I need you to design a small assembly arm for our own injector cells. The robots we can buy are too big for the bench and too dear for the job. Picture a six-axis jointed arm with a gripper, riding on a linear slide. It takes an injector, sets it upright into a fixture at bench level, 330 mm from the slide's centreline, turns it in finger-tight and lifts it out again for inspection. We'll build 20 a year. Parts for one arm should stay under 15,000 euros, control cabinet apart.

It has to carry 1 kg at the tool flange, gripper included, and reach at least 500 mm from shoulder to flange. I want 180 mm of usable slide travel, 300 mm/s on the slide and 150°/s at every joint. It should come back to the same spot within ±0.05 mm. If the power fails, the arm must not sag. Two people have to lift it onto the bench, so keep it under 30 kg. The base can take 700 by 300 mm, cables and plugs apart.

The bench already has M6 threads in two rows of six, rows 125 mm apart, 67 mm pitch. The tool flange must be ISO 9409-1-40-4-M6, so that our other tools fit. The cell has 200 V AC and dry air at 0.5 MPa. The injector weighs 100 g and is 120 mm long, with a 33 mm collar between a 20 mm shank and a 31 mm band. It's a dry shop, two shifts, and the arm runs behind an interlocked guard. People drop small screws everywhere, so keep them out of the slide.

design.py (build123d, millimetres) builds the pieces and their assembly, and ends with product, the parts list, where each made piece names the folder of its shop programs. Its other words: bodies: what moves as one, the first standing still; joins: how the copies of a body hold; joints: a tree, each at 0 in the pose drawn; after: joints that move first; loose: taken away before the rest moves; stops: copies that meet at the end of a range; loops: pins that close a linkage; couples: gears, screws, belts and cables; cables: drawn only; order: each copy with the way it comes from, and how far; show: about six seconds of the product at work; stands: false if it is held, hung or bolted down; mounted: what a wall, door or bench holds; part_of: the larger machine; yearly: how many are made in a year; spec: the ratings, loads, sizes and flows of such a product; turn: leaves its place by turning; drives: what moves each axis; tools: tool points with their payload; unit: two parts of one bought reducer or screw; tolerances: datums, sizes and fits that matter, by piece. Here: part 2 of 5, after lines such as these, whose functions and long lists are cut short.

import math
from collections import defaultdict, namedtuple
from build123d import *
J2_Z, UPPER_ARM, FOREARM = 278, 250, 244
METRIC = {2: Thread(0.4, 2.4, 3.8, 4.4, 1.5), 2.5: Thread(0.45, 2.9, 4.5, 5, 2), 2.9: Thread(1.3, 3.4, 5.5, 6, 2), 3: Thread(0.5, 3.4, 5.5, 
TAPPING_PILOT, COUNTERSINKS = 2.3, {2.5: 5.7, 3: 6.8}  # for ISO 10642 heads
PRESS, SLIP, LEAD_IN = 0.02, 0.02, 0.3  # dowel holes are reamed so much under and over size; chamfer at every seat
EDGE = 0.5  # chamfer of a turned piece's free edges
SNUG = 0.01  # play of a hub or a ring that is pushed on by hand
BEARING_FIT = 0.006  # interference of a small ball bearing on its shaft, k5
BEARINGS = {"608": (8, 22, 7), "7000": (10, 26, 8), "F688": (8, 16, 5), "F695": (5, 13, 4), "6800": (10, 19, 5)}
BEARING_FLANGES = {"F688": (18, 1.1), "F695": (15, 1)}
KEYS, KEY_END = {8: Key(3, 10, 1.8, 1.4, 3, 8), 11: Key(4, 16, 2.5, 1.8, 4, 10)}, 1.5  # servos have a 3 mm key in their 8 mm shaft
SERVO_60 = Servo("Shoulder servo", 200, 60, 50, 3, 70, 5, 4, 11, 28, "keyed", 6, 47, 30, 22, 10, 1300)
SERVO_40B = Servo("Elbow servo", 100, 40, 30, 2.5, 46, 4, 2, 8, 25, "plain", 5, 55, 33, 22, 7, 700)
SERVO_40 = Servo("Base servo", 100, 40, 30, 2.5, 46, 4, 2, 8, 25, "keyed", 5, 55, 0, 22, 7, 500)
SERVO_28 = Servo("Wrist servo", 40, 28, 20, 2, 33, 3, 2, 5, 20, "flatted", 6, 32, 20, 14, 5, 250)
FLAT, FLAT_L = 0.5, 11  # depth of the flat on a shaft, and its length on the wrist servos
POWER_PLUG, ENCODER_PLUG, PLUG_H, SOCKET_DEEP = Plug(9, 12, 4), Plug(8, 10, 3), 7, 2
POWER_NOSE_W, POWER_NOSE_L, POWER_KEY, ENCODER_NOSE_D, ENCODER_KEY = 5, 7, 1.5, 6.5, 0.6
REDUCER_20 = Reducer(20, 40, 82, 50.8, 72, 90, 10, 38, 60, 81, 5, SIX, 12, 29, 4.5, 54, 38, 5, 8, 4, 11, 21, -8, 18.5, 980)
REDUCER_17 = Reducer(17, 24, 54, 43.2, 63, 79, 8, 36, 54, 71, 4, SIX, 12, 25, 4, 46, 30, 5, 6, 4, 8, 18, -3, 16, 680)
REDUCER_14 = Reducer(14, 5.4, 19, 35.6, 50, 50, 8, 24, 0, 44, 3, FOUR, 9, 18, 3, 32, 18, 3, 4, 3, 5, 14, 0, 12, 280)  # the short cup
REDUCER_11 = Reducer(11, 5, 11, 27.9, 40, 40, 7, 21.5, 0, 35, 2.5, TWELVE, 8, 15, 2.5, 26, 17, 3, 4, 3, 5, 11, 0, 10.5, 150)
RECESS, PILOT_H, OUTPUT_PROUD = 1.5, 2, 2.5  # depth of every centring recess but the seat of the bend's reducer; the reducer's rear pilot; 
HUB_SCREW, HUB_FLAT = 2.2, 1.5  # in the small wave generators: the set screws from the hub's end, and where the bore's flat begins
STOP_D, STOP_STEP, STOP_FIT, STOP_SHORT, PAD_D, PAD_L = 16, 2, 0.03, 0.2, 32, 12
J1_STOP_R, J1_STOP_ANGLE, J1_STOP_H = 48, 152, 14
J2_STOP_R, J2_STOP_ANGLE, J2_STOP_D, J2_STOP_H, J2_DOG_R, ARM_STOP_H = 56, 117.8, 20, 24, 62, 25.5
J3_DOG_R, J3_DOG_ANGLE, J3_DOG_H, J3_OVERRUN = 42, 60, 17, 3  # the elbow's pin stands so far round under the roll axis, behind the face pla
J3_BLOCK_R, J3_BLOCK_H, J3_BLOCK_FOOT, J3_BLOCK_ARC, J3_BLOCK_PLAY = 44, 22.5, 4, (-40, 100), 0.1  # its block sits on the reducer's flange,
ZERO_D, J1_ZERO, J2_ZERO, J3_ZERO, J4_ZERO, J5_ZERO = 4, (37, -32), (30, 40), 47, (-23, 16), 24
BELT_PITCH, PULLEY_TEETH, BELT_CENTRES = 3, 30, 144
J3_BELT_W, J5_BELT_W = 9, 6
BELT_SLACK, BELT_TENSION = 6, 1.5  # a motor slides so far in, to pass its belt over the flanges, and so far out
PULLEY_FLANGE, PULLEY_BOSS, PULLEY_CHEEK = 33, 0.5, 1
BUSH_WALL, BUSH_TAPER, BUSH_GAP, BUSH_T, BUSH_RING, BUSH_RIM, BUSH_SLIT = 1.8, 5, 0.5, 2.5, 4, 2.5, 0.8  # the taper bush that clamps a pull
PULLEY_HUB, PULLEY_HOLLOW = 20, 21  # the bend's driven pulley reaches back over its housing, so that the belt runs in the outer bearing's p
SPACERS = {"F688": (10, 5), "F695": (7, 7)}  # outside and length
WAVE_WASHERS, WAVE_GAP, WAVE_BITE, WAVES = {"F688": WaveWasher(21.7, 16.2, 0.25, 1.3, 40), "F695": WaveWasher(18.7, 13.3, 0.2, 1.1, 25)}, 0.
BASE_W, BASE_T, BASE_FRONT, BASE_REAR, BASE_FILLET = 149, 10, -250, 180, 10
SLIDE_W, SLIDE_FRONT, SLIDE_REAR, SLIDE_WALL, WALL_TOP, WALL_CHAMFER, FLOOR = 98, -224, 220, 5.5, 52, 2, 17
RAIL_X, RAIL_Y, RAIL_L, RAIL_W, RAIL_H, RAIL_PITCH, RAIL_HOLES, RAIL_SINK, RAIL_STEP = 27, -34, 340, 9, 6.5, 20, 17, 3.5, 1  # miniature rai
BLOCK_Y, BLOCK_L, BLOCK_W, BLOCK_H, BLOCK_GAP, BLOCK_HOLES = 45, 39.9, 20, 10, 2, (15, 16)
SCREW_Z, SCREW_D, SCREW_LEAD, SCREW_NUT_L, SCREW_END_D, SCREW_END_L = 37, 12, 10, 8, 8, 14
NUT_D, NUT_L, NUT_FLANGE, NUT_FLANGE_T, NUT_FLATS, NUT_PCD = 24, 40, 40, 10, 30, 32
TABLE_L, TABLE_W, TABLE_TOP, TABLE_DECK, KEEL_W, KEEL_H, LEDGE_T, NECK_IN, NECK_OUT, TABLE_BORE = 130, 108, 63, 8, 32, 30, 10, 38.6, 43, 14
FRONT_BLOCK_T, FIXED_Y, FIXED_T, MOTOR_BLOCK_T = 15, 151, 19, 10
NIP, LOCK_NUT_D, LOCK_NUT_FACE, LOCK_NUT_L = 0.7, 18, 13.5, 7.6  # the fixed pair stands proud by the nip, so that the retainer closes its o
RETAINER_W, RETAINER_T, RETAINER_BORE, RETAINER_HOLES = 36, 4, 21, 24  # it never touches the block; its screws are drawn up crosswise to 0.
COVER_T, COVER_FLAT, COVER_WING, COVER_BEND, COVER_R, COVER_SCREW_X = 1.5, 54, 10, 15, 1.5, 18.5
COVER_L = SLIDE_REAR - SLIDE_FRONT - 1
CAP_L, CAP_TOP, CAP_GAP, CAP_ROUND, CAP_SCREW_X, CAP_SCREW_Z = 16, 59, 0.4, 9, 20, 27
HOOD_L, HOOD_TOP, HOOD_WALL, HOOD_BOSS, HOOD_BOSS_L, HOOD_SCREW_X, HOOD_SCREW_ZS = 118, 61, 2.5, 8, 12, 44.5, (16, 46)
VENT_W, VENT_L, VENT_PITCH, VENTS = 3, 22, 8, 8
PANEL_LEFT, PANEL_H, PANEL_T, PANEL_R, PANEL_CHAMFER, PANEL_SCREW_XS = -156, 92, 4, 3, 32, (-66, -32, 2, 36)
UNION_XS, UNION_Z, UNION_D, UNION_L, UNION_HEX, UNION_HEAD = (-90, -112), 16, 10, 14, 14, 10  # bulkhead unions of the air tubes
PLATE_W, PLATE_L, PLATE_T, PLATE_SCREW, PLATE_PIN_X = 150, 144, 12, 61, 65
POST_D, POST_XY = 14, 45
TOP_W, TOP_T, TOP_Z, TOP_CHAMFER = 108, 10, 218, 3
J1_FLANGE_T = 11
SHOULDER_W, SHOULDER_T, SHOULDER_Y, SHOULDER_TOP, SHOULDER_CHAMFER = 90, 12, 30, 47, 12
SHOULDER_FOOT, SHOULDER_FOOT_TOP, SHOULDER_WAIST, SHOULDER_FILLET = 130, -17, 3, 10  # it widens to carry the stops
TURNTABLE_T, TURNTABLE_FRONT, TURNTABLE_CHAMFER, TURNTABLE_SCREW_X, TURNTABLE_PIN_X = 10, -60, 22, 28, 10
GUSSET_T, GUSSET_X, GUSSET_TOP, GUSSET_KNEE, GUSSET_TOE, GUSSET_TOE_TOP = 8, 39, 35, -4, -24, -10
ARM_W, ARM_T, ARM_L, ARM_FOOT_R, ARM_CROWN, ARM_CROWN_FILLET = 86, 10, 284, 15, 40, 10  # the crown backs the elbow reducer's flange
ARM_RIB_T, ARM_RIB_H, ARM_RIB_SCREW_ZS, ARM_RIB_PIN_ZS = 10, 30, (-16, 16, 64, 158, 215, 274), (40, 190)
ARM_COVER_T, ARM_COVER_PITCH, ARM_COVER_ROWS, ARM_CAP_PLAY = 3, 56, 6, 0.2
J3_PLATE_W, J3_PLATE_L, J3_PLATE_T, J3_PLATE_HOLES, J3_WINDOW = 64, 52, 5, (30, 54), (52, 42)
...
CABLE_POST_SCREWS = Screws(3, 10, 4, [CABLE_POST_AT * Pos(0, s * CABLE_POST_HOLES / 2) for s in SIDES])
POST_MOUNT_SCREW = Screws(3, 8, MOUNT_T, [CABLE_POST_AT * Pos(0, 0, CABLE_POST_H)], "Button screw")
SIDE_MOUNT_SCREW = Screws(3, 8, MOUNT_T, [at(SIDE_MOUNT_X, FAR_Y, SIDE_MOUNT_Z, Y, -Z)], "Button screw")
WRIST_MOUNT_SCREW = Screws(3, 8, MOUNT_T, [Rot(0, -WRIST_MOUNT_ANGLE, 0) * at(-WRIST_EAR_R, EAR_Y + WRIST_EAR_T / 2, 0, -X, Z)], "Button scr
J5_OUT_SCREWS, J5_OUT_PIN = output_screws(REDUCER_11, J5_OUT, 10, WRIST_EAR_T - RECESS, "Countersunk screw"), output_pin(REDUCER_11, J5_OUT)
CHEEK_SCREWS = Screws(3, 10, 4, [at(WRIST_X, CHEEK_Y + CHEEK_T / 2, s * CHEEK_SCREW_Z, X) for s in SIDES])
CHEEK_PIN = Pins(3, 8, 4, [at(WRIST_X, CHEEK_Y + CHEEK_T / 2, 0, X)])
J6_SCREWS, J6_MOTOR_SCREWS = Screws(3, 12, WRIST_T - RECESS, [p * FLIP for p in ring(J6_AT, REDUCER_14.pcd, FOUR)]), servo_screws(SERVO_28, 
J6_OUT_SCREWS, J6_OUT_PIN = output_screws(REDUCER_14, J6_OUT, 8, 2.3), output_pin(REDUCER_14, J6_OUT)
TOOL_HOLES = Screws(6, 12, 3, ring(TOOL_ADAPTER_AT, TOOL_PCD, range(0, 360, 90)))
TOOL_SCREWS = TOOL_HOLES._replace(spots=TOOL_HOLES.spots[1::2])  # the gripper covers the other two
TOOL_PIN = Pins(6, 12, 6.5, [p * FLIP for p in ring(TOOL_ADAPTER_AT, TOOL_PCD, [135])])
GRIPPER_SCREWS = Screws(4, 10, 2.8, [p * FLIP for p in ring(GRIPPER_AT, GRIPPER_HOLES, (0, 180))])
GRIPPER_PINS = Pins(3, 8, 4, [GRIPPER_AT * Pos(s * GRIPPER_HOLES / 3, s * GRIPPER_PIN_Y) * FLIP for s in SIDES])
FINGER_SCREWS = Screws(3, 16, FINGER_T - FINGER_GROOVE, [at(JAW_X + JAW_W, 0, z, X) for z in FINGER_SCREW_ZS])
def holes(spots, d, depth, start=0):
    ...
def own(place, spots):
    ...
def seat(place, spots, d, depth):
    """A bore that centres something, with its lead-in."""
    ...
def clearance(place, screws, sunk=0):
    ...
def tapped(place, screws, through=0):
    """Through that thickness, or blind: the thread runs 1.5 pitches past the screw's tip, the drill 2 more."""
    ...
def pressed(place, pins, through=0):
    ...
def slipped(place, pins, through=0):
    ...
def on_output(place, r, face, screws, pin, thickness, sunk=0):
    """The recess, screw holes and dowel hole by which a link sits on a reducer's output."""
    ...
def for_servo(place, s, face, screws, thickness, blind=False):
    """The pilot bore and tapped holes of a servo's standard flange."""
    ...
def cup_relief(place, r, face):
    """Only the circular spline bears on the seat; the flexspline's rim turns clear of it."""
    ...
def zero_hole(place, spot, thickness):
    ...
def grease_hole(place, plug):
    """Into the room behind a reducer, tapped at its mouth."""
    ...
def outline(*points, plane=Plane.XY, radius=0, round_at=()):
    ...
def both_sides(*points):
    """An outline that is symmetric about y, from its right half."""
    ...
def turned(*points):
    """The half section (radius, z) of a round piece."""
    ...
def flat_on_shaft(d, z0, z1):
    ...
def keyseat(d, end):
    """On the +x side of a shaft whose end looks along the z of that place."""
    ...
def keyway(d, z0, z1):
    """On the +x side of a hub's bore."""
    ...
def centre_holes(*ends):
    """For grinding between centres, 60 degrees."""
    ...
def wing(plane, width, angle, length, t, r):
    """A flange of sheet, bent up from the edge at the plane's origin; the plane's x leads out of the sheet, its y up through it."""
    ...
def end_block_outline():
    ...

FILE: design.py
def make_front_block():
    _, d, width = BEARINGS["608"]
    with BuildPart() as block:
        extrude(end_block_outline(), amount=FRONT_BLOCK_T)
        seat(WORLD, [FLIP], d + SLIP, width + 2)  # the floating bearing may slide
        Hole(d / 2 - 2)
        clearance(FRONT_BLOCK_AT, FRONT_BLOCK_SCREWS)
        clearance(FRONT_BLOCK_AT, CAP_SCREWS, sunk=FRONT_BLOCK_T)
        tapped(FRONT_BLOCK_AT, FRONT_BUFFERS)
        tapped(FRONT_BLOCK_AT, COVER_SCREWS)
    return block.part


def make_fixed_block():
    _, d, width = BEARINGS["7000"]
    with BuildPart() as block:
        extrude(end_block_outline(), amount=FIXED_T)
        seat(WORLD, [FLIP], d + SNUG, 2 * width - NIP)
        Hole(RETAINER_BORE / 2)
        clearance(FIXED_BLOCK_AT, FIXED_BLOCK_SCREWS)
        for screws in (RETAINER_SCREWS, REAR_BUFFERS, COVER_SCREWS):
            tapped(FIXED_BLOCK_AT, screws)
    return block.part


def make_bearing_retainer():
    with BuildPart() as plate:
        with BuildSketch():
            RectangleRounded(RETAINER_W, RETAINER_W, 3)
            Circle(RETAINER_BORE / 2, mode=Mode.SUBTRACT)
        extrude(amount=RETAINER_T)
        clearance(RETAINER_AT, RETAINER_SCREWS)
    return plate.part


def make_motor_block():
    with BuildPart() as block:
        extrude(end_block_outline(), amount=MOTOR_BLOCK_T)
        for_servo(MOTOR_BLOCK_AT, SERVO_40, MOTOR_BLOCK_AT, SLIDE_MOTOR_SCREWS, MOTOR_BLOCK_T)
        clearance(MOTOR_BLOCK_AT, MOTOR_BLOCK_SCREWS)
    return block.part


def make_slide_table():
    """Its keel holds the ball nut; its two ledges rise through the slots beside the cover."""
    keel, top, axis = KEEL_W / 2, TABLE_TOP - DECK_Z, SCREW_Z - DECK_Z
    section = both_sides((keel, axis - KEEL_H / 2), (keel, 0), (NECK_OUT, 0), (NECK_OUT, top - LEDGE_T), (TABLE_W / 2, top - LEDGE_T), (TABLE_W / 2, top),
                         (NECK_IN, top), (NECK_IN, TABLE_DECK), (keel, TABLE_DECK), (keel, axis + KEEL_H / 2))
    with BuildPart() as table:
        extrude(outline(*section, plane=Plane.XZ), amount=TABLE_L / 2, both=True)
        with Locations((keel, 0, 0)):  # the right rail's blocks lie against this shoulder
            Box(RAIL_X - BLOCK_W / 2 - keel, TABLE_L, KEEL_H / 2 - axis, align=(Align.MIN, Align.CENTER, Align.MAX))
        seat(TABLE_AT, [NUT_AT], NUT_D + SLIP, NUT_L - NUT_FLANGE_T + 1)
        holes(own(TABLE_AT, [NUT_AT]), TABLE_BORE, TABLE_L)
        tapped(TABLE_AT, NUT_SCREWS)
        clearance(TABLE_AT, BLOCK_SCREWS, sunk=TABLE_DECK - BLOCK_SCREWS.grip)
        tapped(TABLE_AT, CARRIAGE_SCREWS, LEDGE_T)
        pressed(TABLE_AT, CARRIAGE_PINS, LEDGE_T)
    return table.part


def make_slide_cover():
    with BuildPart() as cover:
        Box(COVER_FLAT, COVER_L, COVER_T, align=UP)
        for s in SIDES:
            wing(Plane((s * COVER_FLAT / 2, 0, COVER_T), x_dir=X * s, z_dir=Y * s), COVER_L, COVER_BEND, COVER_WING, COVER_T, COVER_R)
        clearance(COVER_AT, COVER_SCREWS)
    return cover.part


def cap_outline(top, foot, wall=0):
    """The slide's section, with a crown like the cover's."""
    points = both_sides((SLIDE_W / 2 - wall, foot), (SLIDE_W / 2 - wall, top - BASE_T - 6 - wall), (COVER_FLAT / 2, top - BASE_T - wall))
    return outline(*points, radius=CAP_ROUND + 2 - wall, round_at=(1, 2, 3, 4))


def make_front_cap():
    with BuildPart() as cap:
        extrude(cap_outline(CAP_TOP, CAP_GAP), amount=CAP_L)
        fillet([e for e in cap.faces().sort_by(Axis.Z)[-1].edges() if e.center().Y > 1], CAP_ROUND)
        with BuildSketch():  # pockets keep the walls thin
            with Locations((0, 23)):
                RectangleRounded(2 * CAP_SCREW_X - 10, 38, 3)
            with Locations(*[(s * (CAP_SCREW_X + 14), 19) for s in SIDES]):
                RectangleRounded(18, 30, 3)
        extrude(amount=CAP_L - 5, mode=Mode.SUBTRACT)
        holes(own(CAP_AT, CAP_SCREWS.spots), TAPPING_PILOT, CAP_L - 4)
    return cap.part


def make_motor_cap():
    """It stands on the base plate, between the slide and the connector plate, and carries nothing."""
    with BuildPart() as cap:
        extrude(cap_outline(HOOD_TOP, 0), amount=HOOD_L)
        extrude(cap_outline(HOOD_TOP, 0, HOOD_WALL), amount=HOOD_L, mode=Mode.SUBTRACT)
        with Locations(*own(HOOD_AT, HOOD_SCREWS.spots)):
            Cylinder(HOOD_BOSS / 2, HOOD_BOSS_L, align=DOWN)
        holes(own(HOOD_AT, HOOD_SCREWS.spots), TAPPING_PILOT, HOOD_BOSS_L)
        with BuildSketch(Plane.YZ):  # vents in both sides
            with Locations((SCREW_Z - BASE_T - HOOD_WALL, (HOOD_L - HOOD_BOSS_L) / 2)):
                with GridLocations(1, VENT_PITCH, 1, VENTS):
                    SlotOverall(VENT_L, VENT_W)
        extrude(amount=SLIDE_W, both=True, mode=Mode.SUBTRACT)
    return cap.part


def make_connector_plate():
    """All current and air enter the robot here."""
    with BuildPart() as plate:
        extrude(outline((PANEL_LEFT + PANEL_CHAMFER, 0), (SLIDE_W / 2, 0), (SLIDE_W / 2, PANEL_H), (PANEL_LEFT, PANEL_H), (PANEL_LEFT, PANEL_CHAMFER), radius=PANEL_R, round_at=range(5)), amount=PANEL_T)
        for c, place in CONNECTORS_AT.items():
            holes(own(PANEL_AT, [place]), c.shell + 0.5, PANEL_T)
            tapped(PANEL_AT, CONNECTOR_SCREWS[c], PANEL_T)
        holes(own(PANEL_AT, UNIONS_AT), UNION_D + 0.5, PANEL_T)
        clearance(PANEL_AT, PANEL_SCREWS)
        clearance(PANEL_AT, HOOD_SCREWS)
        clearance(PANEL_AT, EARTH_STUD)
        tapped(PANEL_AT, EARTH_SCREW, PANEL_T)
    return plate.part


# ---- Pedestal
def make_carriage_plate():
    with BuildPart() as plate:
        Box(PLATE_W, PLATE_L, PLATE_T, align=UP)
        clearance(CARRIAGE_AT, CARRIAGE_SCREWS, sunk=PLATE_T)
        slipped(CARRIAGE_AT, CARRIAGE_PINS, PLATE_T)
        tapped(CARRIAGE_AT, FOOT_SCREWS, PLATE_T)
        pressed(CARRIAGE_AT, FOOT_PINS, PLATE_T)
        tapped(CARRIAGE_AT, SWITCH_SCREWS, PLATE_T)
    return plate.part


def make_foot_plate():
    with BuildPart() as plate:
        Box(PLATE_W, PLATE_L, PLATE_T, align=UP)
        clearance(FOOT_AT, FOOT_SCREWS, sunk=PLATE_T)
        slipped(FOOT_AT, FOOT_PINS, PLATE_T)
        seat(FOOT_AT, [p * Pos(0, 0, RECESS) for p in POSTS_AT], POST_D, RECESS)
        clearance(FOOT_AT, POST_FOOT_SCREWS, sunk=PLATE_T)
        tapped(FOOT_AT, FOOT_EARTH_SCREW, PLATE_T)
    return plate.part


def make_post():
    with BuildPart() as post:
        Cylinder(POST_D / 2 - SLIP, POST_L, align=UP)
        chamfer(post.edges().filter_by(GeomType.CIRCLE), LEAD_IN)
        tapped(POSTS_AT[0], POST_FOOT_SCREWS)
        tapped(POSTS_AT[0], POST_TOP_SCREWS)
    return post.part


def make_top_plate():
    with BuildPart() as plate:
        Box(TOP_W, TOP_W, TOP_T, align=UP)
        chamfer(plate.edges().filter_by(Axis.Z), TOP_CHAMFER)
        seat(WORLD, [FLIP], REDUCER_17.body + SLIP, TOP_T)
        tapped(TOP_AT, J1_SCREWS, TOP_T)
        seat(TOP_AT, J1_STOPS, STOP_D - STOP_STEP, TOP_T)
        zero_hole(TOP_AT, Pos(*J1_ZERO, TOP_Z), TOP_T)
        seat(TOP_AT, [p * Pos(0, 0, -RECESS) * FLIP for p in POST_TOP_SCREWS.spots], POST_D, RECESS)
        clearance(TOP_AT, POST_TOP_SCREWS)
    return plate.part


def make_waist_motor_flange():
    r, t = REDUCER_17.flange / 2, J1_FLANGE_T
    with BuildPart() as flange:
        revolve(turned((0, 0), (r - EDGE, 0), (r, EDGE), (r, t - EDGE), (r - EDGE, t), (0, t)), Axis.Z)
        seat(J1_MOTOR_AT, [J1_AT], REDUCER_17.pilot + SLIP, PILOT_H + 0.2)
        for_servo(J1_MOTOR_AT, SERVO_40, J1_MOTOR_AT, J1_MOTOR_SCREWS, t)
        clearance(J1_MOTOR_AT, J1_SCREWS)
        grease_hole(J1_MOTOR_AT, J1_PLUG)
    return flange.part


def stop_pin(d, height, plate):
    """Its shank is pressed through the plate, down to its shoulder."""
    r, shank, low = d / 2, (d - STOP_STEP + STOP_FIT) / 2, STOP_SHORT - plate
    with BuildPart() as pin:
        revolve(turned((0, low), (shank - EDGE, low), (shank, low + EDGE), (shank, 0), (r, 0), (r, height - EDGE), (r - EDGE, height), (0, height)), Axis.Z)
    return pin.part


def make_waist_stop():
    return stop_pin(STOP_D, J1_STOP_H, TOP_T)


def make_shoulder_stop():
    return stop_pin(J2_STOP_D, J2_STOP_H, SHOULDER_T)


def make_arm_stop():
    return stop_pin(STOP_D, ARM_STOP_H, ARM_T)


def make_elbow_stop():
    return stop_pin(STOP_D, J3_DOG_H, BACK_T)


# ---- Shoulder
def make_turntable():
    half = SHOULDER_W / 2
    with BuildPart() as plate:
        extrude(outline(*both_sides((half - TURNTABLE_CHAMFER, TURNTABLE_FRONT), (half, TURNTABLE_FRONT + TURNTABLE_CHAMFER), (half, SHOULDER_Y))), amount=TURNTABLE_T)
        on_output(TURNTABLE_AT, REDUCER_17, J1_OUT, J1_OUT_SCREWS, J1_OUT_PIN, TURNTABLE_T, sunk=TURNTABLE_T)
        clearance(TURNTABLE_AT, GUSSET_FOOT_SCREWS, sunk=TURNTABLE_T)
        tapped(TURNTABLE_AT, TURNTABLE_SCREWS)
        pressed(TURNTABLE_AT, TURNTABLE_PINS)
        seat(TURNTABLE_AT, J1_DOG, STOP_D - STOP_STEP, TURNTABLE_T)
        zero_hole(TURNTABLE_AT, Pos(*J1_ZERO, GUSSET_Z), TURNTABLE_T)
    return plate.part


def make_shoulder_plate():
    half, foot, place = SHOULDER_W / 2, SHOULDER_FOOT / 2, SHOULDER_PLATE_AT
    with BuildPart() as plate:
        points = both_sides((foot, TURNTABLE_Z), (foot, SHOULDER_FOOT_TOP), (half, SHOULDER_WAIST), (half, SHOULDER_TOP - SHOULDER_CHAMFER), (half - SHOULDER_CHAMFER, SHOULDER_TOP))
        extrude(outline(*points, radius=SHOULDER_FILLET, round_at=(1, 2, 7, 8)), amount=SHOULDER_T)
        seat(place, [J2_AT], REDUCER_20.pilot + SLIP, PILOT_H + 0.2)
        for_servo(place, SERVO_60, J2_MOTOR_AT, J2_MOTOR_SCREWS, SHOULDER_T, blind=True)  # they lie under the reducer's O-ring
        tapped(place, J2_SCREWS, SHOULDER_T)
        seat(place, J2_STOPS, J2_STOP_D - STOP_STEP, SHOULDER_T)
        zero_hole(WORLD, Pos(*J2_ZERO, SHOULDER_T), SHOULDER_T)
        clearance(place, TURNTABLE_SCREWS, sunk=SHOULDER_T)
        clearance(place, GUSSET_BACK_SCREWS, sunk=SHOULDER_T)
        slipped(place, TURNTABLE_PINS, SHOULDER_T)
        grease_hole(place, J2_PLUG)
    return plate.part

def make_shoulder_gusset():
    place = GUSSETS_AT[1]
    with BuildPart() as gusset:
        extrude(outline((GUSSET_TOE, GUSSET_Z), (SHOULDER_Y, GUSSET_Z), (SHOULDER_Y, GUSSET_TOP), (GUSSET_KNEE, GUSSET_TOP), (GUSSET_TOE, GUSSET_TOE_TOP)), amount=GUSSET_T)
        tapped(place, GUSSET_BACK_SCREWS)
        tapped(place, GUSSET_FOOT_SCREWS)
        tapped(place, LOOP_MOUNT_SCREW, GUSSET_T)
    return gusset.part


# ---- Upper arm
def make_upper_arm():
    with BuildPart() as arm:
        with BuildSketch() as plate:
            RectangleRounded(ARM_W, ARM_W, ARM_FOOT_R)
            Rectangle(ARM_W, ARM_L, align=(Align.CENTER, Align.MIN))
            with Locations((0, UPPER_ARM)):
                Circle(ARM_CROWN)
            fillet([v for v in plate.vertices() if v.Y > UPPER_ARM and abs(v.X) < ARM_CROWN], ARM_CROWN_FILLET)
            with Locations((0, J3_MOTOR_Z + (BELT_SLACK - BELT_TENSION) / 2)):  # the elbow's motor slides in this window
                RectangleRounded(J3_WINDOW[1], J3_WINDOW[0], WINDOW_R, mode=Mode.SUBTRACT)
        extrude(amount=ARM_T)
        on_output(ARM_AT, REDUCER_20, J2_OUT, J2_OUT_SCREWS, J2_OUT_PIN, ARM_T)
        seat(ARM_AT, J2_DOG, STOP_D - STOP_STEP, ARM_T)
        seat(ARM_AT, [J3_AT], REDUCER_17.pilot + SLIP, PILOT_H + 0.2)
        seat(ARM_AT, [J3_HOUSING_AT], J3_HOUSING_SPIGOT, ARM_T)
        for screws in (J3_SCREWS, J3_BLOCK_SCREWS, J3_HOUSING_SCREWS, J3_PLATE_SCREWS):
            tapped(ARM_AT, screws, ARM_T)
        clearance(ARM_AT, ARM_RIB_SCREWS)
        for pins in ARM_RIB_PINS:
            slipped(ARM_AT, pins)
        for x, z in (J2_ZERO, (0, UPPER_ARM - J3_ZERO)):
            zero_hole(WORLD, Pos(x, z, ARM_T), ARM_T)
        seat(ARM_AT, [CONDUIT_POST_AT * Pos(0, 0, RECESS)], CONDUIT_POST_D - 2, RECESS)
        clearance(ARM_AT, CONDUIT_POST_SCREW, sunk=ARM_T)
        grease_hole(ARM_AT, J3_PLUG)
    return arm.part


def make_arm_rib():
    """Two of them run from below the shoulder's axis to above the elbow's, past the motor's window."""
    place = ARM_RIBS_AT[1]
    with BuildPart() as rib:
        Box(ARM_RIB_L, ARM_RIB_H, ARM_RIB_T, align=UP)
        for screws in (ARM_RIB_SCREWS, ARM_COVER_SCREWS, *ARM_CAP_SCREWS):
            tapped(place, screws)
        pressed(place, ARM_RIB_PINS[1])
    return rib.part


def make_arm_cover():
    """It shuts the box against twisting, and keeps fingers from the belt."""
    with BuildPart() as cover:
        Box(ARM_W, ARM_L - BOX_START, ARM_COVER_T, align=UP)
        clearance(ARM_COVER_AT, ARM_COVER_SCREWS)
    return cover.part


def make_arm_end_cap():
    with BuildPart() as cap:
        Box(ARM_W, ARM_RIB_H - 2 * ARM_CAP_PLAY, ARM_COVER_T, align=UP)
        clearance(ARM_CAPS_AT[1], ARM_CAP_SCREWS[1])
    return cap.part


def ring_sector(inner, outer, start, end):
    with BuildSketch() as sketch:
        with BuildLine():
            near, far = (CenterArc((0, 0), radius, start, end - start) for radius in (inner, outer))
            Line(near @ 0, far @ 0)
            Line(near @ 1, far @ 1)
        make_face()
    return sketch.sketch


def make_elbow_stop_block():
    """It lies against the reducer's housing. Its lug carries a buffer for each end of the elbow's range."""
    inner = REDUCER_17.body / 2 + J3_BLOCK_PLAY
    with BuildPart() as block:
        extrude(ring_sector(inner, J3_BLOCK_R, *J3_BLOCK_ARC), amount=J3_BLOCK_FOOT, dir=Z)
        extrude(ring_sector(inner, J3_BLOCK_R, -J3_LUG_ANGLE, J3_LUG_ANGLE), amount=J3_BLOCK_H, dir=Z)
        clearance(J3_BLOCK_AT, J3_BLOCK_SCREWS)
        tapped(J3_BLOCK_AT, J3_BUFFERS)
    return block.part


def motor_plate(s, place, length, width, t, motor_screws, plate_screws):
    with BuildPart() as plate:
        with BuildSketch():
            RectangleRounded(length, width, 2)
            with Locations(*[spot * Pos((BELT_TENSION - BELT_SLACK) / 2, 0) for spot in own(place, plate_screws.spots)]):
                SlotCenterToCenter(BELT_SLACK + BELT_TENSION, METRIC[plate_screws.m].hole, mode=Mode.SUBTRACT)
        extrude(amount=t)
        for_servo(place, s, place, motor_screws, t)
    return plate.part


def make_elbow_motor_plate():
    return motor_plate(SERVO_40B, J3_MOTOR_AT, J3_PLATE_L, J3_PLATE_W, J3_PLATE_T, J3_MOTOR_SCREWS, J3_PLATE_SCREWS)


def bearing_bore(bearing, z0, z1):
    """Points of a plain bore from z1 down to z0. A flanged bearing slips into each end."""
    r = (BEARINGS[bearing][1] + SNUG) / 2
    return [(r + LEAD_IN, z1), (r, z1 - LEAD_IN), (r, z0 + LEAD_IN), (r + LEAD_IN, z0)]


def make_elbow_input_housing():
    spigot, flange, boss, rim = J3_HOUSING_SPIGOT / 2 - SLIP / 2, J3_HOUSING_D / 2, J3_HOUSING_BOSS / 2, BEARING_FLANGES["F688"][1]
    low, top = J3_BEARING_Y + rim - ARM_BACK, J3_PULLEY_Y - rim - WAVE_GAP - ARM_BACK
    with BuildPart() as housing:
        revolve(turned((spigot - LEAD_IN, low), (spigot, low + LEAD_IN), (spigot, 0), (flange, 0), (flange, J3_HOUSING_T), (boss, J3_HOUSING_T), (boss, top), *bearing_bore("F688", low, top)), Axis.Z)
        clearance(J3_HOUSING_AT, J3_HOUSING_SCREWS)
    return housing.part


def input_shaft(bearing, collar_d, collar_t, inside, journal, belt_w):
    """From its collar at z = 0: two bearings and the pulley above, the wave generator below."""
    d, c = BEARINGS[bearing][0], LEAD_IN
    seat_r, end_r, top, low = (d + BEARING_FIT) / 2, d / 2, journal + pulley_length(belt_w) + BUSH_GAP + BUSH_T, -collar_t - inside
    with BuildPart() as shaft:
        revolve(turned((0, low), (end_r - c, low), (end_r, low + c), (end_r, -collar_t), (collar_d / 2, -collar_t), (collar_d / 2, 0), (seat_r, 0), (seat_r, top - c), (seat_r - c, top), (0, top)), Axis.Z)
        centre_holes(Pos(0, 0, top))
    return shaft.part, Pos(0, 0, low) * FLIP


def make_elbow_input_shaft():
    r = REDUCER_17
    blank, end = input_shaft("F688", J3_COLLAR_D, J3_COLLAR_T, J3_HUB_GAP - r.hub_from + SHAFT_REACH[r], J3_PULLEY_Y - J3_BEARING_Y, J3_BELT_W)
    with BuildPart() as shaft:
        add(blank)
        keyseat(r.bore, end)
        tapped(WORLD, end_screw(r, end * Pos(0, 0, -SHAFT_REACH[r])))
    return shaft.part


def make_conduit_post():
    r, spigot, top = CONDUIT_POST_D / 2, CONDUIT_POST_D / 2 - 1, CONDUIT_POST_L
    with BuildPart() as post:
        revolve(turned((0, 0), (spigot - SLIP - LEAD_IN, 0), (spigot - SLIP, LEAD_IN), (spigot - SLIP, CONDUIT_POST_FIT), (r, CONDUIT_POST_FIT + 1), (r, top - EDGE), (r - EDGE, top), (0, top)), Axis.Z)
        tapped(CONDUIT_POST_AT, CONDUIT_POST_SCREW)
        tapped(CONDUIT_POST_AT, RISER_MOUNT_SCREW)
    return post.part


# ---- Elbow
def make_elbow_back_plate():
    x, z = BACK_L / 2, BACK_H / 2
    with BuildPart() as plate:
        extrude(outline((-x, -z), (BACK_EAR_X, -z), (BACK_EAR_X, BACK_EAR_Z), (x, BACK_EAR_Z), (x, z), (-x, z), radius=BACK_EAR_R, round_at=(1, 2, 3)), amount=BACK_T)
        on_output(BACK_AT, REDUCER_17, J3_OUT, J3_OUT_SCREWS, J3_OUT_PIN, BACK_T, sunk=BACK_T)
        clearance(BACK_AT, FACE_SCREWS, sunk=BACK_T)
        clearance(BACK_AT, RIB_BACK_SCREWS, sunk=BACK_T)
        slipped(BACK_AT, FACE_PIN, BACK_T)
        seat(BACK_AT, J3_DOG, STOP_D - STOP_STEP, BACK_T)
        zero_hole(WORLD, Pos(0, -J3_ZERO, BACK_T), BACK_T)
    return plate.part


def make_elbow_face_plate():
    with BuildPart() as plate:
        with Locations((-(FACE_NEAR + BACK_Y) / 2, 0)):
            Box(BACK_Y - FACE_NEAR, FACE_H, FACE_T, align=UP)
        seat(FACE_AT, [J4_AT * Pos(0, 0, RECESS)], REDUCER_14.body + SLIP, RECESS)
        cup_relief(FACE_AT, REDUCER_14, J4_AT)
        for_servo(FACE_AT, SERVO_28, FACE_AT, J4_MOTOR_SCREWS, FACE_T)
        clearance(FACE_AT, J4_SCREWS)
        clearance(FACE_AT, RIB_FACE_SCREWS)
        tapped(FACE_AT, FACE_SCREWS)
        pressed(FACE_AT, FACE_PIN)
        zero_hole(FACE_AT, at(FACE_X + FACE_T, *J4_ZERO, X), FACE_T)
        grease_hole(FACE_AT, J4_PLUG)
    return plate.part


def make_elbow_gusset():
    place = RIBS_AT[1]
    with BuildPart() as gusset:
        extrude(outline((FACE_X - RIB_FLAT, FACE_NEAR), (FACE_X, FACE_NEAR), (FACE_X, BACK_Y), (RIB_HEEL, BACK_Y), (RIB_HEEL, RIB_HEEL_Y - RIB_T)), amount=RIB_T)
        tapped(place, RIB_BACK_SCREWS)
        tapped(place, RIB_FACE_SCREWS)
    return gusset.part


# ---- Forearm
def make_forearm_root():
    with BuildPart() as root:
        with Locations(((NEAR_Y + FAR_Y - SIDE_T) / 2, 0)):
            Box(FAR_Y - SIDE_T - NEAR_Y, FOREARM_H, ROOT_T, align=UP)
        Cylinder(ROOT_BOSS / 2, ROOT_X - ROOT_BOSS_X, align=DOWN)
        on_output(ROOT_AT, REDUCER_14, J4_OUT, J4_OUT_SCREWS, J4_OUT_PIN, ROOT_X + ROOT_T - ROOT_BOSS_X)
        clearance(ROOT_AT, NEAR_SCREWS)
        slipped(ROOT_AT, NEAR_PINS, ROOT_T)
        tapped(ROOT_AT, FAR_SCREWS)
        pressed(ROOT_AT, FAR_PINS)
        tapped(ROOT_AT, CABLE_POST_SCREWS)
        zero_hole(ROOT_AT, at(ROOT_X + ROOT_T, *J4_ZERO, X), ROOT_T)
    return root.part


def side_plate(start, window):
    """A side of the forearm, with a notch for the lid, a window for the bend motor and a chamfered nose."""
    h, notch, nose = FOREARM_H / 2, LID_END + LID_GAP, FOREARM + NOSE_X
    with BuildPart() as side:
        extrude(outline((start, -h), (FOREARM + NOSE_START, -h), (nose, -NOSE_Z), (nose, NOSE_Z), (FOREARM + NOSE_START, h), (notch, h), (notch, LID_Z), (start, LID_Z), radius=NOSE_R, round_at=(1, 2, 3, 4)), amount=SIDE_T)
        fillet(side.edges().filter_by(Axis.Z).sort_by_distance((notch, LID_Z, SIDE_T / 2))[0], LID_GAP)
        with BuildSketch():
            with Locations((sum(window) / 2, 0)):
                RectangleRounded(window[1] - window[0], WINDOW_H, WINDOW_R)
        extrude(amount=SIDE_T, mode=Mode.SUBTRACT)
    return side.part


def make_near_side():
    with BuildPart() as side:
        add(side_plate(ROOT_X + ROOT_T, NEAR_WINDOW))
        seat(NEAR_AT, [J5_AT * Pos(0, 0, J5_RECESS)], REDUCER_11.body + SLIP, J5_RECESS)
        cup_relief(NEAR_AT, REDUCER_11, J5_AT)
        seat(NEAR_AT, [J5_HOUSING_AT], J5_HOUSING_SPIGOT, SIDE_T)
        clearance(NEAR_AT, J5_SCREWS)
        tapped(NEAR_AT, J5_PLATE_SCREWS, SIDE_T)
        tapped(NEAR_AT, LABEL_SCREWS, SIDE_T)
        tapped(NEAR_AT, NEAR_SCREWS)
        pressed(NEAR_AT, NEAR_PINS)
        tapped(NEAR_AT, LID_SCREWS)
    return side.part


def make_far_side():
    with BuildPart() as side:
        add(side_plate(ROOT_X, FAR_WINDOW))
        holes(own(FAR_AT, [STUB_CAP_AT]), STUB_CAP_SPIGOT + 2 * STUB_CAP_FLOAT, SIDE_T)
        zero_hole(FAR_AT, at(FOREARM + J5_ZERO, FAR_Y, 0, Y), SIDE_T)
        tapped(FAR_AT, STUB_CAP_SCREWS, SIDE_T)
        tapped(FAR_AT, SIDE_MOUNT_SCREW, SIDE_T)
        clearance(FAR_AT, FAR_SCREWS)
        slipped(FAR_AT, FAR_PINS, SIDE_T)
        tapped(FAR_AT, LID_SCREWS)
    return side.part


def make_forearm_lid():
    """Its countersinks are bare, so that its screws earth it."""
    start = ROOT_X + ROOT_T + LID_PLAY
    with BuildPart() as lid:
        with BuildSketch():
            with Locations((start, NEAR_Y)):
                Rectangle(LID_END - start, FAR_Y - NEAR_Y, align=Align.MIN)
            with Locations(*LID_SLOTS):  # for cable ties
                SlotOverall(LID_SLOT_L, LID_SLOT_W, mode=Mode.SUBTRACT)
        extrude(amount=LID_T)
        clearance(LID_AT, LID_SCREWS)
    return lid.part


def make_bend_motor_plate():
    return motor_plate(SERVO_28, J5_MOTOR_AT, J5_PLATE_L, J5_PLATE_H, J5_PLATE_T, J5_MOTOR_SCREWS, J5_PLATE_SCREWS)


def make_bend_input_housing():
    spigot, flange, boss, rim = J5_HOUSING_SPIGOT / 2 - SLIP / 2, J5_HOUSING_D / 2, J5_HOUSING_BOSS / 2, BEARING_FLANGES["F695"][1]
    low, top = NEAR_Y - J5_Y + J5_COLLAR_T + rim, NEAR_Y - J5_PULLEY_Y + SPACERS["F695"][1] - rim - WAVE_GAP
    with BuildPart() as housing:
        revolve(turned((spigot - LEAD_IN, low), (spigot, low + LEAD_IN), (spigot, 0), (flange, 0), (flange, J5_HOUSING_T - EDGE), (flange - EDGE, J5_HOUSING_T), (boss, J5_HOUSING_T), (boss, top),
                       *bearing_bore("F695", low, top)), Axis.Z)
        clearance(J5_HOUSING_AT, J5_SCREWS, sunk=J5_HOUSING_T)
    return housing.part


def make_bend_input_shaft():
    r = REDUCER_11
    blank, end = input_shaft("F695", J5_COLLAR_D, J5_COLLAR_T, r.hub_to, 2 * BEARINGS["F695"][2] + SPACERS["F695"][1], J5_BELT_W)
    with BuildPart() as shaft:
        add(blank)
        flat_on_shaft(r.bore, end.position.Z, -J5_COLLAR_T - 1)
        centre_holes(end)
    return shaft.part


def make_label_plate():
    with BuildPart() as plate:
        with BuildSketch():
            RectangleRounded(LABEL_L, LABEL_H, 1.5)
        extrude(amount=LABEL_T)
        clearance(LABEL_AT, LABEL_SCREWS)
    return plate.part


def make_bearing_cap():
    """It holds the stub's bearing and floats in the far side: it finds the reducer's axis, and is tightened last."""
    _, d, width = BEARINGS["6800"]
    r, spigot, bore, floor, c = STUB_CAP_D / 2, STUB_CAP_SPIGOT / 2, (d + SNUG) / 2, width - SIDE_T + STUB_END_PLAY, LEAD_IN
    with BuildPart() as cap:
        revolve(turned((0, 0), (STUB_CAP_HOLLOW / 2, 0), (STUB_CAP_HOLLOW / 2, floor), (bore, floor), (bore, c - SIDE_T), (bore + c, -SIDE_T), (spigot - c, -SIDE_T), (spigot, c - SIDE_T), (spigot, 0),
                       (r, 0), (r, STUB_CAP_T - EDGE), (r - EDGE, STUB_CAP_T), (0, STUB_CAP_T)), Axis.Z)
        holes(own(STUB_CAP_AT, STUB_CAP_SCREWS.spots), STUB_CAP_HOLE, STUB_CAP_T, STUB_CAP_T)
    return cap.part


def make_cable_post():
    with BuildPart() as post:
        Box(CABLE_POST_L, CABLE_POST_W, CABLE_POST_H, align=UP)
        clearance(CABLE_POST_AT, CABLE_POST_SCREWS, sunk=CABLE_POST_H)
        tapped(CABLE_POST_AT, POST_MOUNT_SCREW, CABLE_POST_H)
    return post.part


# ---- Wrist and hand
def ear(radius, width, plane):
    """Round about the bend axis, and widening to the wrist's front wall."""
    turn = math.atan2(width / 2, WRIST_X) + math.acos(radius / math.hypot(width / 2, WRIST_X))
    x, y = radius * math.cos(turn), radius * math.sin(turn)
    with BuildSketch(plane) as sketch:
        with BuildLine():
            Polyline((x, -y), (WRIST_X, -width / 2), (WRIST_X, width / 2), (x, y))
            ThreePointArc((x, y), (-radius, 0), (x, -y))
        make_face()
    return sketch.sketch


def make_wrist_bracket():
    with BuildPart() as bracket:
        with BuildSketch(Plane.YZ.offset(WRIST_X)):
            RectangleRounded(WRIST_W, WRIST_W, WRIST_R)
        extrude(amount=WRIST_T)
        extrude(ear(WRIST_EAR_R, WRIST_W, Plane.XZ.offset(-EAR_Y)), amount=WRIST_EAR_T, dir=Y)
        on_output(WORLD, REDUCER_11, J5_OUT, J5_OUT_SCREWS, J5_OUT_PIN, WRIST_EAR_T)
        seat(WORLD, [J6_AT * Pos(0, 0, RECESS)], REDUCER_14.body + SLIP, RECESS)
        cup_relief(WORLD, REDUCER_14, J6_AT)
        for_servo(WORLD, SERVO_28, J6_MOTOR_AT, J6_MOTOR_SCREWS, WRIST_T)
        clearance(WORLD, J6_SCREWS)
        clearance(WORLD, CHEEK_SCREWS, sunk=WRIST_T)
        slipped(WORLD, CHEEK_PIN, WRIST_T)
        grease_hole(WORLD, J6_PLUG)
        tapped(WORLD, WRIST_MOUNT_SCREW)
    return bracket.part


def make_wrist_cheek():
    with BuildPart() as cheek:
        extrude(ear(CHEEK_R, CHEEK_W, Plane.XY), amount=CHEEK_T, dir=Z)
        seat(WORLD, [FLIP], STUB_FIT, CHEEK_T)
        tapped(CHEEK_AT, CHEEK_SCREWS)
        pressed(CHEEK_AT, CHEEK_PIN)
        zero_hole(WORLD, Pos(J5_ZERO, 0, CHEEK_T), CHEEK_T)
    return cheek.part


def make_stub_shaft():
    d, _, width = BEARINGS["6800"]
    fit, journal, collar, low, c = (STUB_FIT + 1.5 * PRESS) / 2, (d + BEARING_FIT) / 2, FAR_Y - SIDE_T - CHEEK_Y - CHEEK_T, 0.2 - CHEEK_T, 0.3
    with BuildPart() as stub:
        revolve(turned((0, low), (fit - c, low), (fit, low + c), (fit, 0), (STUB_COLLAR / 2, 0), (STUB_COLLAR / 2, collar), (journal, collar), (journal, collar + width - c), (journal - c, collar + width), (0, collar + width)), Axis.Z)
        centre_holes(Pos(0, 0, collar + width), Pos(0, 0, low) * FLIP)
    return stub.part


def make_tool_flange():
    r, t = TOOL_D / 2, TOOL_FLANGE_T
    with BuildPart() as flange:
        revolve(turned((0, 0), (r - EDGE, 0), (r, EDGE), (r, t - EDGE), (r - EDGE, t), (0, t)), Axis.Z)
        on_output(TOOL_FLANGE_AT, REDUCER_14, J6_OUT, J6_OUT_SCREWS, J6_OUT_PIN, t, sunk=t)  # the heads lie below the recess's floor, clear of a tool's spigot
        seat(TOOL_FLANGE_AT, [TOOL_ADAPTER_AT], TOOL_PILOT, TOOL_PILOT_DEEP)
        tapped(TOOL_FLANGE_AT, TOOL_HOLES, t)
        slipped(TOOL_FLANGE_AT, TOOL_PIN, t)
    return flange.part


def make_tool_adapter():
    r, t, pilot = TOOL_ADAPTER_D / 2, TOOL_ADAPTER_T, TOOL_PILOT / 2 - SLIP / 2
    with BuildPart() as adapter:
        revolve(turned((0, -TOOL_SPIGOT_L), (pilot - LEAD_IN, -TOOL_SPIGOT_L), (pilot, LEAD_IN - TOOL_SPIGOT_L), (pilot, 0), (r - EDGE, 0), (r, EDGE), (r, t - EDGE), (r - EDGE, t), (0, t)), Axis.Z)
        clearance(TOOL_ADAPTER_AT, TOOL_SCREWS, sunk=t)
        clearance(TOOL_ADAPTER_AT, GRIPPER_SCREWS, sunk=t)
        pressed(TOOL_ADAPTER_AT, TOOL_PIN, t)
        slipped(TOOL_ADAPTER_AT, GRIPPER_PINS, t)
    return adapter.part


def vee_bottom(vee):
    """From the finger's inner face."""
    return vee.d / 2 / math.sin(math.radians(VEE_ANGLE / 2)) - FINGER_X

def make_finger():
    """The groove sits on the jaw. Two V seats centre the work on either side of its collar, which lies caught between them: the rear one pushes it home."""
    root, spread = JAW_END - FINGER_Z, math.tan(math.radians(VEE_ANGLE / 2))
    with BuildPart() as finger:
        with Locations((FINGER_GROOVE, 0, 0)):
            Box(FINGER_T - FINGER_GROOVE, FINGER_W, FINGER_L, align=(Align.MIN, Align.CENTER, Align.MIN))
        Box(FINGER_GROOVE, FINGER_W, root, align=(Align.MIN, Align.CENTER, Align.MIN))
        Box(FINGER_GROOVE, JAW_T + 0.1, root, align=(Align.MIN, Align.CENTER, Align.MIN), mode=Mode.SUBTRACT)
        for vee in VEES:
            with Locations((FINGER_GROOVE, 0, vee.start)):
                Box(FINGER_X + FINGER_GROOVE - vee.face, FINGER_W, vee.end - vee.start, align=(Align.MAX, Align.CENTER, Align.MIN))
        floor = finger.edges().filter_by_position(Axis.X, FINGER_GROOVE, FINGER_GROOVE)
        fillet([e for e in floor.filter_by(Axis.Y) if root < e.center().Z < FINGER_L] + [e for e in floor.filter_by(Axis.Z) if abs(e.center().Y) < JAW_T], FINGER_CORNER)
        for vee in VEES:
            face, bottom = vee.face - FINGER_X, vee_bottom(vee)
            mouth = (bottom - face) * spread
            start, length = vee.start - FINGER_CORNER, vee.end - vee.start + 2 * FINGER_CORNER
            extrude(outline((face, mouth), (bottom, 0), (face, -mouth), plane=Plane.XY.offset(start)), amount=length, dir=Z, mode=Mode.SUBTRACT)
            with Locations((bottom + VEE_RELIEF - VEE_RELIEF_D / 2, 0, start)):  # a round relief, against cracks in the quench
                Cylinder(VEE_RELIEF_D / 2, length, align=UP, mode=Mode.SUBTRACT)
                Sphere(VEE_RELIEF_D / 2, mode=Mode.SUBTRACT)
        clearance(FINGER_AT, FINGER_SCREWS)
    return finger.part


# ---- Bought servos: the flange's face at z = 0, the shaft toward +z
def servo_length(s):
    return s.flange + s.stator + s.brake + s.cap


def servo_bearing_size(s):
    return round(0.46 * s.frame), round(0.13 * s.frame)


def sockets(s):
    """Power and brake, then encoder."""
    return [Pos(s.frame / 2, s.plug_y, 10 - s.flange - s.stator), Pos(s.frame / 2, -s.plug_y, s.cap - ENCODER_PLUG.length / 2 - servo_length(s))]


def power_nose(tight=0):
    """Oblong; one cut corner keys it."""
    w, l = POWER_NOSE_W / 2 + tight, POWER_NOSE_L / 2 + tight
    with BuildPart() as nose:
        extrude(outline((-w, -l), (w, -l), (w, l - POWER_KEY), (w - POWER_KEY, l), (-w, l), plane=Plane.YZ), amount=SOCKET_DEEP, dir=-X)
    return nose.part


def encoder_nose(tight=0):
    """Round; a flat keys it."""
    r = ENCODER_NOSE_D / 2 + tight
    with BuildPart() as nose:
        with BuildSketch(Plane.YZ):
            Circle(r)
            with Locations((0, r)):
                Rectangle(2 * r, 2 * ENCODER_KEY, mode=Mode.SUBTRACT)
        extrude(amount=-SOCKET_DEEP)
    return nose.part


def servo_section(s, top, length):
    """A length of the square case, with room for the screws at its corners."""
    room = METRIC[s.m].head / 2 + 0.6
    with BuildPart() as case:
        with BuildSketch(Plane.XY.offset(top)) as square:
            Rectangle(s.frame, s.frame)
            chamfer(square.vertices(), 0.08 * s.frame)
            for angle in range(0, 360, 360 // s.bolts):
                with Locations(Rot(0, 0, angle) * Pos(s.pcd / 8 ** 0.5 - room, s.pcd / 8 ** 0.5 - room)):
                    RectangleRounded(s.frame, s.frame, room, align=Align.MIN, mode=Mode.SUBTRACT)
        extrude(amount=-length)
    return case.part


def make_servo_flange(s):
    d, width = servo_bearing_size(s)
    with BuildPart() as flange:
        Box(s.frame, s.frame, s.flange, align=DOWN)
        chamfer(flange.edges().filter_by(Axis.Z), 0.03 * s.frame)
        Cylinder(s.pilot / 2, s.pilot_h, align=UP)
        chamfer(flange.faces().sort_by(Axis.Z)[-1].edges(), 0.3)
        Hole(s.shaft / 2 + 0.3)
        holes([Pos(0, 0, width - s.flange)], d, width)
        clearance(WORLD, servo_screws(s, WORLD, 0))
    return flange.part


def make_servo_stator(s):
    d, width = servo_bearing_size(s)
    with BuildPart() as stator:
        add(servo_section(s, -s.flange, s.stator))
        holes([Pos(0, 0, -s.flange)], 0.8 * s.frame, s.stator - width)
        Hole(d / 2)
        with Locations(sockets(s)[0]):
            add(power_nose(), mode=Mode.SUBTRACT)
    return stator.part


def make_servo_winding(s):
    length = s.stator - servo_bearing_size(s)[1] - 2
    with BuildPart() as winding:
        with BuildSketch(Plane.XY.offset(-s.flange - 1)):
            Circle(0.4 * s.frame)
            Circle(0.23 * s.frame, mode=Mode.SUBTRACT)
            with PolarLocations(0.28 * s.frame, 9):  # gaps between the coils
                Rectangle(0.14 * s.frame, 0.03 * s.frame, mode=Mode.SUBTRACT)
        extrude(amount=-length)
    return winding.part


def make_servo_bearing(s):
    d, width = servo_bearing_size(s)
    with BuildPart() as bearing:
        Cylinder(d / 2, width, align=UP)
        Hole(s.shaft / 2 + SLIP)
    return bearing.part


def make_servo_brake(s):
    """Coil and armature on one side of the friction disc, the back plate on the other."""
    top = -s.flange - s.stator
    with BuildPart() as brake:
        add(servo_section(s, top, s.brake))
        holes([Pos(0, 0, top)], s.shaft + 2, s.brake)
        holes([Pos(0, 0, top - 0.6 * s.brake)], 0.72 * s.frame, 0.15 * s.brake + 0.2)
        with BuildSketch(Plane.XY.offset(top)):  # the coil's groove
            Circle(0.36 * s.frame)
            Circle(0.27 * s.frame, mode=Mode.SUBTRACT)
        extrude(amount=-0.4 * s.brake, mode=Mode.SUBTRACT)
    return brake.part


def make_servo_cap(s):
    top = s.cap - servo_length(s)
    with BuildPart() as cap:
        add(servo_section(s, top, s.cap))
        holes([Pos(0, 0, top)], 0.8 * s.frame, s.cap - 2)
        with Locations(sockets(s)[1]):
            add(encoder_nose(), mode=Mode.SUBTRACT)
    return cap.part


def make_servo_encoder_board(s):
    with BuildPart() as board:
        with Locations((0, 0, s.cap - servo_length(s) - 6)):
            Cylinder(0.4 * s.frame, 1.2, align=DOWN)
            with Locations((0.25 * s.frame, 0)):  # the reading head
                Box(4, 5, 1.5, align=UP)
            Box(0.3 * s.frame, 0.3 * s.frame, 2.6, align=DOWN)
    return board.part


def make_servo_rotor(s):
    """Shaft, magnets, the brake's friction disc and the encoder's code disc."""
    rear, code = -s.flange - s.stator, s.cap - servo_length(s) - 4
    with BuildPart() as rotor:
        with Locations((0, 0, s.shaft_l)):
            Cylinder(s.shaft / 2, s.shaft_l - code, align=DOWN)
        chamfer(rotor.faces().sort_by(Axis.Z)[-1].edges(), 0.4)
        between = s.stator - servo_bearing_size(s)[1]
        with Locations((0, 0, -s.flange - between / 2)):
            Cylinder(s.shaft / 2 + 1, between - 0.1)
            Cylinder(0.215 * s.frame, between - 6)
        if s.brake:
            with Locations((0, 0, rear - 0.6 * s.brake - 0.1)):
                Cylinder(0.34 * s.frame, 0.15 * s.brake, align=DOWN)
        with Locations((0, 0, code)):
            Cylinder(0.33 * s.frame, 1, align=UP)
        if s.end == "flatted":
            flat_on_shaft(s.shaft, s.shaft_l - FLAT_L, s.shaft_l)
        elif s.end == "keyed":
            keyseat(s.shaft, Pos(0, 0, s.shaft_l))
            holes([Pos(0, 0, s.shaft_l)], KEYS[s.shaft].m, KEYS[s.shaft].screw_l)
    return rotor.part


def make_servo_plug(size, nose, outlet=-1):
    """Its lead leaves toward the motor's rear, or with outlet = 1 toward the shaft."""
    with BuildPart() as plug:
        Box(PLUG_H, size.width, size.length, align=(Align.MIN, Align.CENTER, Align.CENTER))
        chamfer(plug.faces().sort_by(Axis.X)[-1].edges(), 1)
        with Locations((PLUG_H / 2, 0, outlet * (size.length + size.tail) / 2)):
            Cylinder(CABLE_D / 2 + 0.8, size.tail)
        with Locations(*[at(PLUG_H, 0, s * size.length / 5, X) for s in SIDES]):  # captive screws
            Cylinder(1.6, 0.5, align=UP)
        add(nose(tight=SLIP))
    return plug.part


# ---- Bought reducers: the rear face at z = 0
# The fine teeth, and the oval of the wave generator, are drawn as smooth rounds
def race(r):
    """Height of the rollers' circle, and half the diagonal of their square track."""
    return r.length - r.ring + 0.85 * r.roller, r.roller / 2 ** 0.5 + SLIP


def make_circular_spline(r):
    with BuildPart() as spline:
        Cylinder(r.flange / 2, r.spline, align=UP)
        chamfer(spline.faces().sort_by(Axis.Z)[0].edges(), 0.3)
        if r.pilot:
            Cylinder(r.pilot / 2, PILOT_H, align=DOWN)
            with BuildSketch():  # the O-ring's groove
                Circle(r.pilot / 2 + 4)
                Circle(r.pilot / 2 + 2, mode=Mode.SUBTRACT)
            extrude(amount=1.2, mode=Mode.SUBTRACT)
        Hole(r.pitch_d / 2 + 0.05)
        holes(ring(FLIP, r.pcd, r.angles), METRIC[r.m].hole if r.pilot else r.m, r.spline)
    return spline.part


def make_reducer_o_ring(r):
    with BuildPart() as seal:
        with Locations((0, 0, 0.6)):
            Torus(r.pilot / 2 + 3, 0.75)
    return seal.part


def make_bearing_housing(r):
    """The crossed roller bearing's outer ring."""
    (z, v), body, cup, gap, low, top = race(r), r.body / 2, r.pitch_d / 2 + 1, r.rollers + 0.4, r.length - r.ring - 0.5, r.length - OUTPUT_PROUD
    with BuildPart() as housing:
        revolve(turned((cup, r.spline), (body, r.spline), (body, top - LEAD_IN), (body - LEAD_IN, top), (r.rollers + v, top), (r.rollers + v, top - 1.2), (gap, top - 1.2), (gap, z + v - 0.4),
                       (r.rollers + v, z), (gap, z - v + 0.4), (gap, low), (min(cup, gap - 0.2), low)), Axis.Z)
        if r is REDUCER_14:  # plugged holes by which its rollers are greased
            holes([Rot(0, 0, a) * at(body, 0, z, X) for a in range(15, 360, 45)], 2, 1)
    return housing.part


def make_crossed_rollers(r):
    z, _ = race(r)
    count = 2 * int(math.pi * r.rollers / (1.5 * r.roller))
    with BuildPart() as rollers:
        revolve(turned((r.rollers - 0.2, z - 0.5), (r.rollers + 0.2, z - 0.5), (r.rollers + 0.2, z + 0.5), (r.rollers - 0.2, z + 0.5)), Axis.Z)  # the cage
        with Locations(*[Rot(0, 0, 360 * k / count) * Pos(r.rollers, 0, z) * Rot(0, 45 * (-1) ** k, 0) for k in range(count)]):
            Cylinder(r.roller / 2, r.roller - 0.2)
    return rollers.part


def make_lip_seal(r):
    (_, v), top = race(r), r.length - OUTPUT_PROUD
    with BuildPart() as seal:
        revolve(turned((r.out / 2, top - 1.1), (r.out / 2 + 1, top - 0.6), (r.rollers + 0.4, top - 0.6), (r.rollers + 0.4, top - 1.2), (r.rollers + v, top - 1.2), (r.rollers + v, top), (r.out / 2 + 0.8, top)), Axis.Z)
    return seal.part


def make_reducer_output(r):
    """The bearing's inner ring, with its face at z = 0."""
    (z, v), gap, out = race(r), r.rollers - 0.4, r.out / 2
    z, neck = z - r.length, -OUTPUT_PROUD - 1.3
    with BuildPart() as output:
        revolve(turned((0, 3 - r.ring), (r.bore / 2 + 1, 3 - r.ring), (r.bore / 2 + 1, -r.ring), (gap, -r.ring), (gap, z - v + 0.4), (r.rollers - v, z), (gap, z + v - 0.4), (gap, neck), (out, neck), (out, -0.3), (out - 0.3, 0), (0, 0)), Axis.Z)
        holes(output_screws(r, WORLD, 0, 0).spots, r.out_m, r.ring - 2)
        slipped(WORLD, output_pin(r, WORLD))
    return output.part


def make_flexspline(r):
    outer, floor, t = r.pitch_d / 2 - 0.05, r.length - r.ring, 0.4
    boss = 0.6 * outer
    with BuildPart() as cup:
        revolve(turned((outer, 0), (outer, floor - 1.8), (outer - 1, floor - 0.8), (boss, floor - 0.8), (boss, floor), (r.bore / 2 + 1, floor), (r.bore / 2 + 1, floor - 2.5), (boss, floor - 2.5),
                       (boss, floor - 0.8 - t), (outer - 1.2, floor - 0.8 - t), (outer - t, floor - 2), (outer - t, 0)), Axis.Z)
    return cup.part


def hub_screws(r):
    """In the small sizes: one set screw on the shaft's flat, one at right angles to it."""
    return [Rot(0, 0, a) * at(r.hub / 2, 0, r.hub_to - HUB_SCREW, X) for a in (0, 90)]


def make_wave_generator(r):
    """The large sizes have a keyway and a step in the bore; the small ones a bore with a flat."""
    rim, ball = r.pitch_d / 2 - 0.5, 0.07 * r.pitch_d
    with BuildPart() as plug:
        with Locations((0, 0, 0.3)):
            Cylinder(rim, r.spline - 1.3, align=UP)
        with BuildSketch(Plane.XY.offset(0.3)):  # the gap between the thin bearing's races
            Circle(rim - 0.8)
            Circle(rim - 0.8 - ball, mode=Mode.SUBTRACT)
        extrude(amount=ball, mode=Mode.SUBTRACT)
        with Locations((0, 0, r.hub_from)):
            Cylinder(r.hub / 2, r.hub_to - r.hub_from, align=UP)
        holes([Pos(0, 0, SHAFT_REACH.get(r, r.hub_to))], r.bore + 2 * SNUG, r.length)
        if r.bore in KEYS:
            keyway(r.bore, r.hub_from, SHAFT_REACH[r])
            clearance(WORLD, end_screw(r, WORLD))
        else:
            with Locations((r.bore / 2 - FLAT + SLIP, 0, HUB_FLAT)):
                Box(1, r.bore, r.hub_to - HUB_FLAT, align=(Align.MIN, Align.CENTER, Align.MIN))
            holes(hub_screws(r), 3, r.hub / 2 - 1)
    return plug.part


# ---- Other bought drive parts
def bush_radii(bore, belt_w):
    """Of the taper, at the pulley's back and at its face."""
    wide = bore / 2 + BUSH_WALL
    return wide - (pulley_length(belt_w) - PULLEY_BOSS - PULLEY_CHEEK) * math.tan(math.radians(BUSH_TAPER)), wide


def make_pulley(bore, belt_w, set_back=0):
    """HTD 3M; a small boss at z = 0, the taper's wide end at the top. A rim that is set back from its hub is hollow."""
    tip, length, back = PULLEY_TEETH * BELT_PITCH / (2 * math.pi) - 0.38, pulley_length(belt_w), PULLEY_BOSS + PULLEY_CHEEK
    with BuildPart() as pulley:
        with Locations((0, 0, PULLEY_BOSS - set_back), (0, 0, length - PULLEY_CHEEK - set_back)):
            Cylinder(PULLEY_FLANGE / 2, PULLEY_CHEEK, align=UP)
        with BuildSketch(Plane.XY.offset(back - set_back)):
            Circle(tip)
            with PolarLocations(tip, PULLEY_TEETH):
                SlotOverall(2.56, 2, mode=Mode.SUBTRACT)
        extrude(amount=belt_w + 1)
        if set_back:
            with Locations((0, 0, PULLEY_BOSS)):
                Cylinder(PULLEY_HUB / 2, length - PULLEY_BOSS, align=UP)
                Cylinder(PULLEY_HOLLOW / 2, set_back, align=DOWN, mode=Mode.SUBTRACT)
        Cylinder(bore / 2 + 1.2, PULLEY_BOSS, align=UP)
        Hole(bore / 2 + SLIP)
        with Locations((0, 0, back)):
            Cone(*bush_radii(bore, belt_w), length - back, align=UP, mode=Mode.SUBTRACT)
        holes(bush_screws(bore, belt_w).spots, 2.5, length - back - 1)
    return pulley.part


def make_pulley_bush(bore, belt_w):
    """Four screws draw its slit taper into the pulley, and so shut it on the shaft."""
    (narrow, wide), face, r = bush_radii(bore, belt_w), pulley_length(belt_w), bore / 2
    back, rim, top = PULLEY_BOSS + PULLEY_CHEEK, r + BUSH_RING + BUSH_RIM, face + BUSH_GAP + BUSH_T
    with BuildPart() as bush:
        revolve(turned((r, back), (narrow, back), (wide, face), (wide, face + BUSH_GAP), (rim, face + BUSH_GAP), (rim, top), (r, top)), Axis.Z)
        Box(BUSH_SLIT, rim, top, align=(Align.CENTER, Align.MIN, Align.MIN), mode=Mode.SUBTRACT)
        with Locations((0, 0, back)):  # the draw that is left
            Cylinder(wide, BUSH_GAP, align=UP, mode=Mode.SUBTRACT)
        holes(bush_screws(bore, belt_w).spots, METRIC[2.5].hole, BUSH_T, BUSH_GAP + BUSH_T)
    return bush.part


def make_belt(width):
    """Round its two pulleys, at the origin and along x."""
    r, half = PULLEY_TEETH * BELT_PITCH / (2 * math.pi), PULLEY_TEETH * BELT_PITCH / 2 + BELT_CENTRES

    def along(s, h):
        side, s = (1, s) if s < half else (-1, s - half)
        turn = max(s - BELT_CENTRES, 0) / r
        return BELT_CENTRES / 2 + side * (min(s, BELT_CENTRES) - BELT_CENTRES / 2 + (r + h) * math.sin(turn)), side * (r + h) * math.cos(turn)

    tooth = ((-0.95, -0.38), (-0.5, -1.45), (0.5, -1.45), (0.95, -0.38))
    with BuildPart() as belt:
        with BuildSketch():
            with Locations((BELT_CENTRES / 2, 0)):
                SlotCenterToCenter(BELT_CENTRES, 2 * (r + 0.8))
            Polygon(*[along((k + 0.5) * BELT_PITCH + u, h) for k in range(round(2 * half / BELT_PITCH)) for u, h in tooth][::-1], align=None, mode=Mode.SUBTRACT)
        extrude(amount=width / 2, both=True)
    return belt.part
